**Product**
A sterile, single-use electroporation cuvette with a lid, in the 4 mm gap size.

**Who needs it and why**
Laboratory staff who pulse cell suspensions in a bench generator. They fill it by pipette, close it, push it into the generator's holder, pulse it, empty it and throw it away.

**Must fit**
- Standard cuvette holder: opening 12.65 to 13 mm square, for a cuvette 12.5 mm square and 45 mm high without its lid.
- Two sprung contacts, up to 10 mm wide, press on opposite sides, 5 to 20 mm above the foot. Pushing in takes up to 10 N.
- A 200 µl pipette tip, up to 3.5 mm thick over its lowest 25 mm and 7 mm above, must reach the bottom.
- Racks with an 18 mm pitch: nothing wider than 17 mm. Storage boxes: no taller than 60 mm closed.

**Performance**
- Pulses up to 2.5 kV. Existing protocols assume a 4 mm gap, held within 2% over the whole field.
- At least 700 µl in the even field.
- Under 0.1 ohm from holder contact to sample; over 100 megohm across a dry cuvette.
- No leak in 30 minutes, standing full.
- The user can see the fill level and any bubbles.

**Handling**
- The lid comes off with 1 to 6 N, goes back on, and keeps out dust and splashes. It need not hold pressure.
- The cuvette stands by itself on a surface tilted 10 degrees.

**Environment**
- Water-based samples, 0 to 40 °C.
- Gamma sterilised at 25 kGy. The outside is wiped with 70% ethanol. No autoclave, no bleach, no reuse.

**Volume and cost**
- 500,000 a year.
- Factory cost under €0.50, before wrapping and sterilising.

## Design

**What the holder and the gap leave me**

The holder fixes the outside at 12.5 mm and the protocols fix the gap at 4 mm. That leaves (12.5 − 4) / 2 = 4.25 mm on each side, from the face that touches the sample to the face that touches the spring. At 2.5 kV the field is 2.5 / 0.4 = 6.25 kV/cm. Mechanical loads are small: 10 N into the holder, a few newtons on the lid. The hard parts are keeping two metal faces parallel, sealing round them and doing it for under €0.50.

A well 4 mm wide between the electrodes and about 9.2 mm the other way needs 700 / (4 × 9.2) = 19 mm of depth. I make the electrodes 22 mm long, from 2 to 24 mm above the foot, which also covers the spring's 5 to 20 mm. The well's floor is at 2.8 mm, so 21.2 mm of the electrode faces the sample.

**One piece of metal from spring to sample**

A single thin plate cannot touch both the sample and the spring, 4.25 mm apart. A solid bar 11 mm wide can, but it weighs 4.25 × 11 × 22 × 0.0027 = 2.8 g, and its smooth flanks give plastic nothing to hook behind. A folded sheet channel is lighter, but springback decides the distance between its faces, and that distance must match the mould closely.

I choose an H section in aluminium 6063-T6: two plates 1.2 mm thick joined by a 2.2 mm web. It weighs 1.9 g, so it saves about 0.9 g an electrode, or 0.9 tonnes of aluminium a year. It is extruded, drawn to size, sawn, tumbled and etched. The side channels are 1.85 mm wide and at most 4.85 mm deep, a ratio of 2.6, which an extrusion die can bear. The web's resistance is about 0.033 µΩm × 1.85 mm / (2.2 × 22 mm²), roughly a microohm. The metal stays bare, since anodising would insulate it.

The contact plate is 11.9 mm wide, enough for a 10 mm spring, and stands 0.25 mm proud of the body's front or back wall so that the spring lands on metal. Its ends are rounded by 0.3 mm to lead the spring on. The working plate is narrower, 11 mm, because plastic has to close round its edges.

**Sealing without a gasket**

I could mould a clear body and glue the electrodes in, but that means two glue joints per cuvette, both beside the sample, and a cure. Pressing them in needs gaskets. Moulding the body round both electrodes does the holding, locating and sealing in one shot, and the cost aim settles it.

The resin fills the channels and locks the electrodes in every direction. It overlaps the working face by 0.8 to 1.0 mm at each side edge and by 0.8 mm at the floor, and shrinks onto it. Past the electrode's ends the shortest leak path is about 4 mm; round its sides it is over 12 mm.

The body is polycarbonate: clear, and tough, though not yet shown to carry the tension that shrinking onto metal leaves. Polystyrene is cheaper but too brittle for that. The side walls stand 0.25 mm proud of the 12 mm foot and neck. This lets the holder guide them at 12.5 mm and puts 0.7 mm of plastic over the working plates' edges; at 12 mm it would be under 0.5 mm. The electrode's corners there have a 0.4 mm radius to ease the stress.

**The mould sets the gap**

Two mould halves close on the contact plates, and a long core comes down through the mouth. Its lower end is a 4 mm blade that lies against both working faces, so the steel sets the gap and keeps the metal bare. The electrode section is drawn 0 to 0.03 mm over size, so the clamp pinches it. The blade has no draft across the gap, as it slides on metal over nearly all its length; the core's other upright faces have 0.5 degrees.

Saw lengths scatter by about 0.3 mm. Each seat in the mould is therefore 0.5 mm longer than the plate, which stands on a ledge at its lower end; the resin fills the rest as a low lip above the plate. To make room for the ledge, the base is set back 0.5 mm between the runners. The contact plate's back corners stay square, to shut off the melt.

**Getting liquid in**

Above the electrodes the slot runs straight for about another millimetre, then two ramps at 38 degrees open it into a chamber nearly 10 mm square. They steer the tip into the slot and leave no flat ledge to hold air. A 3.5 mm tip has 0.25 mm to spare on each side. The mouth is 9.8 mm square with a 0.5 mm lead-in, which leaves walls of about 1.1 mm at the neck.

The foot is two runners, 2.4 mm wide and 0.8 mm high, under the side walls. They keep the full width of the stance, and they lie along the mould's opening direction.

**A lid that neither sticks nor drops off**

A plug in the mouth would rub where the sample splashes. I put a skirt outside a 12 mm square neck instead, overlapping it by 4.3 mm. Eight ribs guide it with 0.1 mm of play a side, and each carries a bead that interferes by 0.14 mm or slightly less. The beads sit low on the skirt, where the wall can bend.

The lid is injection moulded in low-density polyethylene. I estimate 1.3 N on each bead, so at a friction of 0.3 it slides at 8 × 1.3 × 0.3 = 3 N, with about 4 N to start it. Polypropylene, about five times as stiff, would need some 16 N. The soft material also lets the beads strip off the core, so the tool is a straight pull.

The skirt is 15 mm square. An arched tab, 12.6 mm wide, 8.2 mm high and 2.4 mm thick, gives finger and thumb a hold. Pressed home, the roof stops on the rim. With 10 N of push, the rim's 18 mm² carries 0.6 MPa; the polyethylene yields near 10.

**Order of assembly**

Saw, deburr and clean the electrodes, heat them, and load two against the core blade. The loader's slot takes only the narrower plate, so none goes in back to front. Mould the body, ease the clamp, draw the core, open, and trim the gate. Check gap, insulation and leakage. Press on the lid with its tab parallel to the electrodes, then wrap and irradiate. Apart from the wrapper, nothing is bought in beyond resin and drawn section.

**Check against the brief**

Holder fit: 12.5 mm over plates and side walls and 45 mm high, so met at nominal size; only 0.15 mm is free in the tightest holder, so production scatter is to be measured. Contact zone: met, with bare metal from 2 to 24 mm for springs at 5 to 20. Push of 10 N: the rim bears it, but a spring narrower than the 7.2 mm between the runners may have to climb up to 0.75 mm from the set-back base onto the plate, and the 0.3 mm rounding eases only part of that step, so the force is to be tested; above 10 N, the plate's end needs a larger rounding. Tip access: met, as the tip's 7 mm part starts 2.8 + 25 = 27.8 mm up, where the chamber is 9.5 mm wide. Width: met, at 15 mm of 17. Closed height: met, at 54.4 mm of 60.

Sample in the field: met, 4 × 9.25 × 21.2 = 784 µl for 700. Gap: 4.00 mm by the blade; the 2% is to be tested. Pulse: the electrodes are 4 mm apart at the nearest, 0.63 kV/mm, and the bare contact plates are 10 mm apart round the outside; flashover and the 100 megohm are to be tested. Contact resistance: the metal adds almost nothing, but the surface oxide is to be tested.

View of the sample: met through the two plastic sides only, as metal covers the others. Tilt: met; with the centre of mass about 20 mm up and the foot's edge 5.8 mm out, it tips at about 16 degrees, against 10. Lid force: about 4 N by estimate when new, within 1 to 6 N, to be tested. Polyethylene relaxes while the skirt stays bent, so test it after storage too; under 1 N, the beads must grow. The lid goes back on, and its roof on the rim and 4.3 mm of skirt keep out dust and splashes, but only friction holds it, and it will go on a quarter turn round.

The 30-minute leak test is still to be done, and it matters most. The plastic over the working plates' edges keeps a tension that I estimate at 13 to 15 MPa before it relaxes, about the limit of what polycarbonate bears for good. At 0 °C it is some 2 MPa higher, and the 0.4 mm corners concentrate it. Heating the electrodes to 120 °C before moulding keeps it down, but batches need checking for cracks, after gamma and after ethanol wipes. This stays open: the peak at the corners must be worked out before release, and if it is too high, the radius must grow or the resin change.

Use from 0 to 40 °C, 25 kGy of gamma and the ethanol wipe are also to be tested, on the finished cuvette with its lid.

Cost is not costed, so €0.50 isn't shown: metal, resin, moulding and tools have yet to be priced. The sawn section, the same electrode on both sides, the single moulding shot without glue and the straight-pull lid all serve it.

design.py (build123d, millimetres) builds the pieces and their assembly, and ends with product, the parts list, where each made piece names the folder of its shop programs. Its other words: bodies: what moves as one, the first standing still; joins: how the copies of a body hold; joints: a tree, each at 0 in the pose drawn; holds_by: the pair that keeps a setting, or hand, or load; loose: taken away before the rest moves; stops: copies that meet at the end of a range; order: each copy with the way it comes from, and how far; show: about six seconds of the product at work; yearly: how many are made in a year; spec: the ratings, loads, sizes and flows of such a product.

FILE: design.py
"""Electroporation cuvette, 4 mm gap: a clear body moulded round two aluminium electrodes, and a push-on lid."""
from math import radians, tan

from build123d import *


# Body
WIDTH = 12  # foot and neck, and the plastic from front to back
CUVETTE_W = 12.5  # over the contact plates and over the side walls: the standard cuvette, for a sprung holder of 12.65 to 13
HEIGHT = 45
DRAFT = 0.5  # degrees, on the core and on the two sides without metal
CORNER_R = 0.3
MOUTH = 9.8  # leaves the 1 mm wall that the melt needs at the neck
MOUTH_R = 0.5
LEAD = 0.5  # lead-ins of the mouth, the rim, the side walls and the lid's skirt
RIM_EASE = 0.2  # by which the rim narrows over its lead-in, a side
NECK_Z = 38.8  # the side walls stand proud from the foot up to here
BASE_H = 2  # level of the electrodes' lower ends
EMBED = 0.8  # the working plates go on below the well's floor, which shrinks onto them and seals
FLOOR_R = 0.5
FOOT_CHAMFER = 0.2
LEDGE = 0.5  # the base is set back between the runners, where the contact plate stands on the mould's steel
LIP_H = 0.5  # plastic fills the mould's seat above the contact plate, and so takes up the saw's 0.3 of scatter
RUNNER_W = 2.4
RUNNER_H = 0.8
RUNNER_DRAFT = 5  # degrees
LAND_H = 1.5  # the slot goes on above the electrodes, up to the ramps
RAMP_ANGLE = 38  # degrees
RAMP_R = 1
PAD_D = 7.5  # round ejector pad in the back wall
PAD_Z = 35.3
PAD_DEPTH = 0.1

# Electrode, an extruded H section
GAP = 4  # 6.25 kV/cm at 2.5 kV; about 0.8 ml lies between the working faces
ELECTRODE_L = 22
PLATE_T = 1.2
CONTACT_W = 11.9  # outer plate, which stands proud of the plastic for the holder's spring
WORKING_W = 11  # inner plate, whose edges are sealed in the well's end walls, under 0.7 of plastic
WEB_T = 2.2
PROFILE_R = 0.4
END_R = 0.3  # tumbled ends of the contact plate, which lead the holder's spring onto it

LID_W = 15
LID_H = 5.5
LID_R = 0.5
LID_EDGE_R = 0.4
LID_DRAFT = 1  # degrees
ROOF_T = 1.2
SKIRT_PLAY = 0.3  # a side, at the roof
RIB_PLAY = 0.1  # a side
RIB_R = 0.8
RIB_PITCH = 3
BEAD_GRIP = 0.14  # interference a side, 0.01 less on the drafted sides; the bead strips off the mould's core
BEAD_Z = 1.6  # above the skirt's edge, where the wall springs
TAB_W = 12.6
TAB_T = 2.4
TAB_H = 8.2
TAB_SHOULDER = 5.7
TAB_R = 0.8
TAB_ROOT_R = 0.3

SLOPE = tan(radians(DRAFT))
SPAN = (CUVETTE_W - GAP) / 2  # working face to contact face
FLOOR_Z = BASE_H + EMBED
ELECTRODE_TOP = BASE_H + ELECTRODE_L
LID_DEPTH = LID_H - ROOF_T
LID_Z = HEIGHT - LID_DEPTH
ELECTRODE_PLACES = [Rot(0, 0, turn) * Pos(0, GAP / 2, BASE_H) for turn in (180, 0)]


def electrode_section(contact_w=CONTACT_W):
    """The H section; the working face lies on y = 0. The contact plate's back corners stay square, to shut off the melt."""
    back = SPAN - PLATE_T
    half = [(WORKING_W / 2, 0), (WORKING_W / 2, PLATE_T), (WEB_T / 2, PLATE_T), (WEB_T / 2, back), (contact_w / 2, back), (contact_w / 2, SPAN)]
    with BuildSketch() as section:
        Polygon(*half, *[(-x, y) for x, y in reversed(half)], align=None)
        square = section.vertices().group_by(Axis.Y)[2].sort_by(Axis.X)
        fillet(section.vertices() - [square[0], square[-1]], PROFILE_R)
    return section.sketch


def make_electrode(length=ELECTRODE_L, contact_w=CONTACT_W):
    section = electrode_section(contact_w)
    with BuildPart() as electrode:
        extrude(section, amount=length, dir=(0, 0, 1))
        fillet(electrode.faces().sort_by(Axis.Y)[-1].edges().filter_by(Axis.X), END_R)
    return electrode.part


def body_section(across):
    """The body's outline, whose sides are drafted both ways from the parting line."""
    side, end = across / 2, across / 2 - WIDTH / 2 * SLOPE
    with BuildSketch() as section:
        Polygon((side, 0), (end, WIDTH / 2), (-end, WIDTH / 2), (-side, 0), (-end, -WIDTH / 2), (end, -WIDTH / 2), align=None)
        front, _, rear = section.vertices().group_by(Axis.Y)
        fillet(front + rear, CORNER_R)
    return section.sketch


def sample_room():
    """The mouth's lead-in, the upper chamber, the two ramps and the well."""
    ramp_z = ELECTRODE_TOP + LAND_H
    half = [(GAP / 2, 0), (GAP / 2, ramp_z), (CUVETTE_W / 2, ramp_z + SPAN * tan(radians(RAMP_ANGLE))), (CUVETTE_W / 2, HEIGHT)]
    with BuildPart() as room:
        with BuildSketch(Plane.XY.offset(HEIGHT)):
            RectangleRounded(MOUTH, MOUTH, MOUTH_R)
        extrude(amount=FLOOR_Z - HEIGHT, taper=DRAFT)
        with BuildSketch(Plane.XY.offset(HEIGHT)):
            RectangleRounded(MOUTH + 2 * LEAD, MOUTH + 2 * LEAD, MOUTH_R + LEAD)
        extrude(amount=-1.5 * LEAD, taper=45)
        with BuildSketch(Plane.YZ) as funnel:
            Polygon(*half, *[(-y, z) for y, z in reversed(half)], align=None)
            fillet(funnel.vertices().group_by(Axis.Y)[1], RAMP_R)
        extrude(amount=WIDTH, both=True, mode=Mode.INTERSECT)
        fillet(room.edges().group_by(Axis.Z)[0].filter_by(Axis.Y), FLOOR_R)
    return room.part


def runner_channel():
    """The hollow between the two runners."""
    with BuildPart() as channel:
        with BuildSketch(Plane.XZ) as section:
            Trapezoid(WIDTH - 2 * RUNNER_W, RUNNER_H, 90 - RUNNER_DRAFT, align=(Align.CENTER, Align.MIN))
            fillet(section.vertices().group_by(Axis.Y)[-1], CORNER_R)
        extrude(amount=WIDTH / 2, both=True)
    return channel.part


def make_body():
    room, channel = sample_room(), runner_channel()
    electrode, seat = make_electrode(), make_electrode(ELECTRODE_L + LIP_H)
    plain, panelled = body_section(WIDTH), body_section(CUVETTE_W)
    with BuildPart() as body:
        extrude(plain, amount=HEIGHT, dir=(0, 0, 1))
        rim = body.faces().sort_by(Axis.Z)[-1]
        chamfer(rim.edges(), RIM_EASE, LEAD, reference=rim)
        chamfer(body.edges().group_by(Axis.Z)[0], FOOT_CHAMFER)
        loft([Pos(0, 0, BASE_H - LEAD) * plain, Pos(0, 0, BASE_H) * panelled], ruled=True)
        extrude(Pos(0, 0, BASE_H) * panelled, amount=NECK_Z - BASE_H, dir=(0, 0, 1))
        add([room, channel], mode=Mode.SUBTRACT)
        with BuildSketch():
            with GridLocations(0, WIDTH, 1, 2):
                Rectangle(WIDTH - 2 * RUNNER_W, 2 * LEDGE)
        extrude(amount=BASE_H, mode=Mode.SUBTRACT)
        with Locations(ELECTRODE_PLACES):
            add(seat)
            add(electrode, mode=Mode.SUBTRACT)
        # The contact plates stay bare on their faces and edges
        with BuildSketch(Plane.XY.offset(BASE_H)):
            with GridLocations(0, CUVETTE_W - PLATE_T, 1, 2):
                Rectangle(CUVETTE_W, PLATE_T)
        extrude(amount=ELECTRODE_L, mode=Mode.SUBTRACT)
        with BuildSketch(Plane.XZ.offset(-WIDTH / 2)):
            with Locations((0, PAD_Z)):
                Circle(PAD_D / 2)
        extrude(amount=PAD_DEPTH, mode=Mode.SUBTRACT)
    return body.part


def lid_pocket():
    """The inside of the skirt: a lead-in, and two pointed guide ribs on each wall, each with a rounded bead that rubs on the body."""
    across = WIDTH + 2 * SKIRT_PLAY
    flare = LID_DEPTH * tan(radians(LID_DRAFT)) + LEAD
    bead_foot, bead_top = (RIB_R, RIB_R), (RIB_R, 2 * BEAD_Z - RIB_R)
    with BuildPart() as rib:
        with BuildSketch(Plane.XZ):
            with BuildLine():
                Polyline(bead_top, (RIB_R, LID_DEPTH), (0, LID_DEPTH), (0, 0), bead_foot)
                ThreePointArc(bead_foot, (RIB_R + RIB_PLAY + BEAD_GRIP, BEAD_Z), bead_top)
            make_face()
        revolve(axis=Axis.Z)
    with BuildPart() as pocket:
        with BuildSketch(Plane.XY.offset(LID_DEPTH)):
            RectangleRounded(across, across, LID_R)
        extrude(amount=-LID_DEPTH, taper=-LID_DRAFT)
        fillet(pocket.edges().group_by(Axis.Z)[-1], SKIRT_PLAY)
        with BuildSketch():
            RectangleRounded(across + 2 * flare, across + 2 * flare, LID_R + flare)
        extrude(amount=1.5 * LEAD, taper=45)
        with PolarLocations(WIDTH / 2 + RIB_PLAY + RIB_R, 4):
            with GridLocations(0, RIB_PITCH, 1, 2):
                add(rib.part, mode=Mode.SUBTRACT)
    return pocket.part


def lid_tab():
    """The arched finger tab, standing on z = 0."""
    shoulder = TAB_W / 2 - TAB_SHOULDER * SLOPE
    with BuildPart() as tab:
        with BuildSketch(Plane.XZ):
            with BuildLine():
                Polyline((-shoulder, TAB_SHOULDER), (-TAB_W / 2, 0), (TAB_W / 2, 0), (shoulder, TAB_SHOULDER))
                ThreePointArc((shoulder, TAB_SHOULDER), (0, TAB_H), (-shoulder, TAB_SHOULDER))
            make_face()
        extrude(amount=TAB_T / 2, both=True)
        draft(tab.faces().filter_by(Axis.Y), Plane.XY, DRAFT)
        flanks = tab.faces().sort_by(SortBy.AREA)[-2:]
        fillet([e for e in flanks.edges() if e.center().Z > TAB_R], TAB_R)
    return tab.part


def make_lid():
    pocket, tab = lid_pocket(), lid_tab()
    with BuildPart() as lid:
        with BuildSketch():
            RectangleRounded(LID_W, LID_W, LID_R)
        extrude(amount=LID_H, taper=LID_DRAFT)
        fillet(lid.edges().group_by(Axis.Z)[-1], LID_EDGE_R)
        add(pocket, mode=Mode.SUBTRACT)
        with Locations((0, 0, LID_H)):
            add(tab)
        roof = lid.faces().filter_by(Axis.Z).sort_by(Axis.Z)[-1]
        fillet(roof.inner_wires()[0].edges(), TAB_ROOT_R)
    return lid.part


if __name__ == "__main__":
    electrode = make_electrode()
    assembly = Compound(children=[
        Location((0, 0, 0)) * make_body(),  # Body-1
        *[place * electrode for place in ELECTRODE_PLACES],  # Electrode
        Location((0, 0, LID_Z)) * make_lid(),  # Lid-1
    ])

LID_TRAVEL = 6  # until the skirt is clear of the rim
LID_LIFT = 15
BEAD_RUN = LID_DEPTH - BEAD_Z - LEAD  # lift at which the beads reach the rim's lead-in
TAB_GRIP = [0, 0, LID_Z + LID_H + TAB_H / 2]
BODY_GRIP = [0, 0, (ELECTRODE_TOP + NECK_Z) / 2]

# It is sold wrapped and gamma-sterilised; the wrapper is left out
product = {
    "name": "Electroporation cuvette with square lid, 4 mm gap",
    "yearly": 500000,
    "pieces": {
        "Body": {"folder": "body", "material": "PC", "finish": "clear"},
        "Electrode": {"folder": "electrode", "material": "aluminium 6063-T6", "finish": "aluminium"},
        "Lid": {"folder": "lid", "material": "LDPE", "finish": "#a3061f plastic"},
    },
    "bodies": {"cuvette": ["Body-1", "Electrode-1", "Electrode-2"], "lid": ["Lid-1"]},
    "joins": [["Body-1", "Electrode-1", "overmould"], ["Body-1", "Electrode-2", "overmould"]],
    "joints": [{"name": "lid", "type": "slide", "on": "cuvette", "moves": "lid", "at": [0, 0, HEIGHT], "axis": [0, 0, 1],
                "range": [0, LID_LIFT], "loose": True, "holds_by": ["Lid-1", "Body-1"]}],
    "stops": [{"joint": "lid", "at": 0, "between": ["Lid-1", "Body-1"]}],
    "order": [{"put": ["Electrode-1", "Electrode-2"]},
              {"put": ["Body-1"], "from": [0, 0, -1], "travel": HEIGHT},  # it has no way in: it is moulded round the electrodes
              {"put": ["Lid-1"], "from": [0, 0, 1], "travel": LID_TRAVEL}],
    "show": [{"move": {"lid": LID_LIFT}, "seconds": 2}, {"move": {"lid": LID_LIFT}, "seconds": 1.5}, {"move": {"lid": 0}, "seconds": 2.5}],
    "spec": {
        "size": [LID_W, LID_W, LID_Z + LID_H + TAB_H], "grams": 7.7, "volts": 2500,  # a pulse from a separate generator, whose holder guards the contact plates
        "mates": [["Body-1", "cuvette"]],
        "wetted": ["Body-1", "Electrode-1", "Electrode-2", "Lid-1"], "meets": ["water", "ethanol"], "range_c": [0, 40],
        "acts": [
            {"act": "lift", "mate": "bench", "grip": "Body-1", "at": BODY_GRIP, "by": ["weight"],
             "curve": [[0, 0.075], [30, 0.075]], "source": "worked"},
            # The skirt's flat walls bend behind the beads: LDPE at 250 MPa, friction 0.3
            {"act": "pull lid off", "joint": "lid", "from": 0, "to": LID_TRAVEL, "grip": "Lid-1", "at": TAB_GRIP, "hold": "Body-1",
             "by": [["Lid-1", "Body-1"]], "curve": [[0, 0], [0.1, 4], [0.3, 3.2], [BEAD_RUN, 3.2], [BEAD_RUN + LEAD, 0.01], [LID_TRAVEL, 0.01]], "source": "worked"},
            # The body is only steadied here; the pipette is what moves
            {"act": "lower pipette tip into the well", "mate": "tip 200", "grip": "Body-1", "at": BODY_GRIP, "by": ["the tip brushing a ramp"],
             "curve": [[0, 0], [17, 0], [19, 0.2], [21, 0], [40, 0]], "source": "estimated"},
            {"act": "press lid on", "joint": "lid", "from": LID_TRAVEL, "to": 0, "grip": "Lid-1", "at": TAB_GRIP, "hold": "Body-1",
             "by": [["Lid-1", "Body-1"]], "curve": [[LID_TRAVEL, 0], [BEAD_RUN + LEAD, 0], [BEAD_RUN + 0.1, 5], [BEAD_RUN, 3.2], [0.1, 3.2], [0, 8]], "source": "worked"},
            {"act": "push into holder", "mate": "cuvette holder", "grip": "Body-1", "at": BODY_GRIP, "by": ["the holder's contact springs"],
             "curve": [[0, 0], [2, 5], [4, 4], [22, 4], [22.5, 10]], "source": "estimated for a sprung holder"},
            {"act": "pull out of holder", "mate": "cuvette holder", "grip": "Body-1", "at": BODY_GRIP, "by": ["the holder's contact springs"],
             "curve": [[0, 0], [0.2, 5], [1, 4], [20, 4], [22.5, 0.075]], "source": "estimated for a sprung holder"},
        ],
    },
}
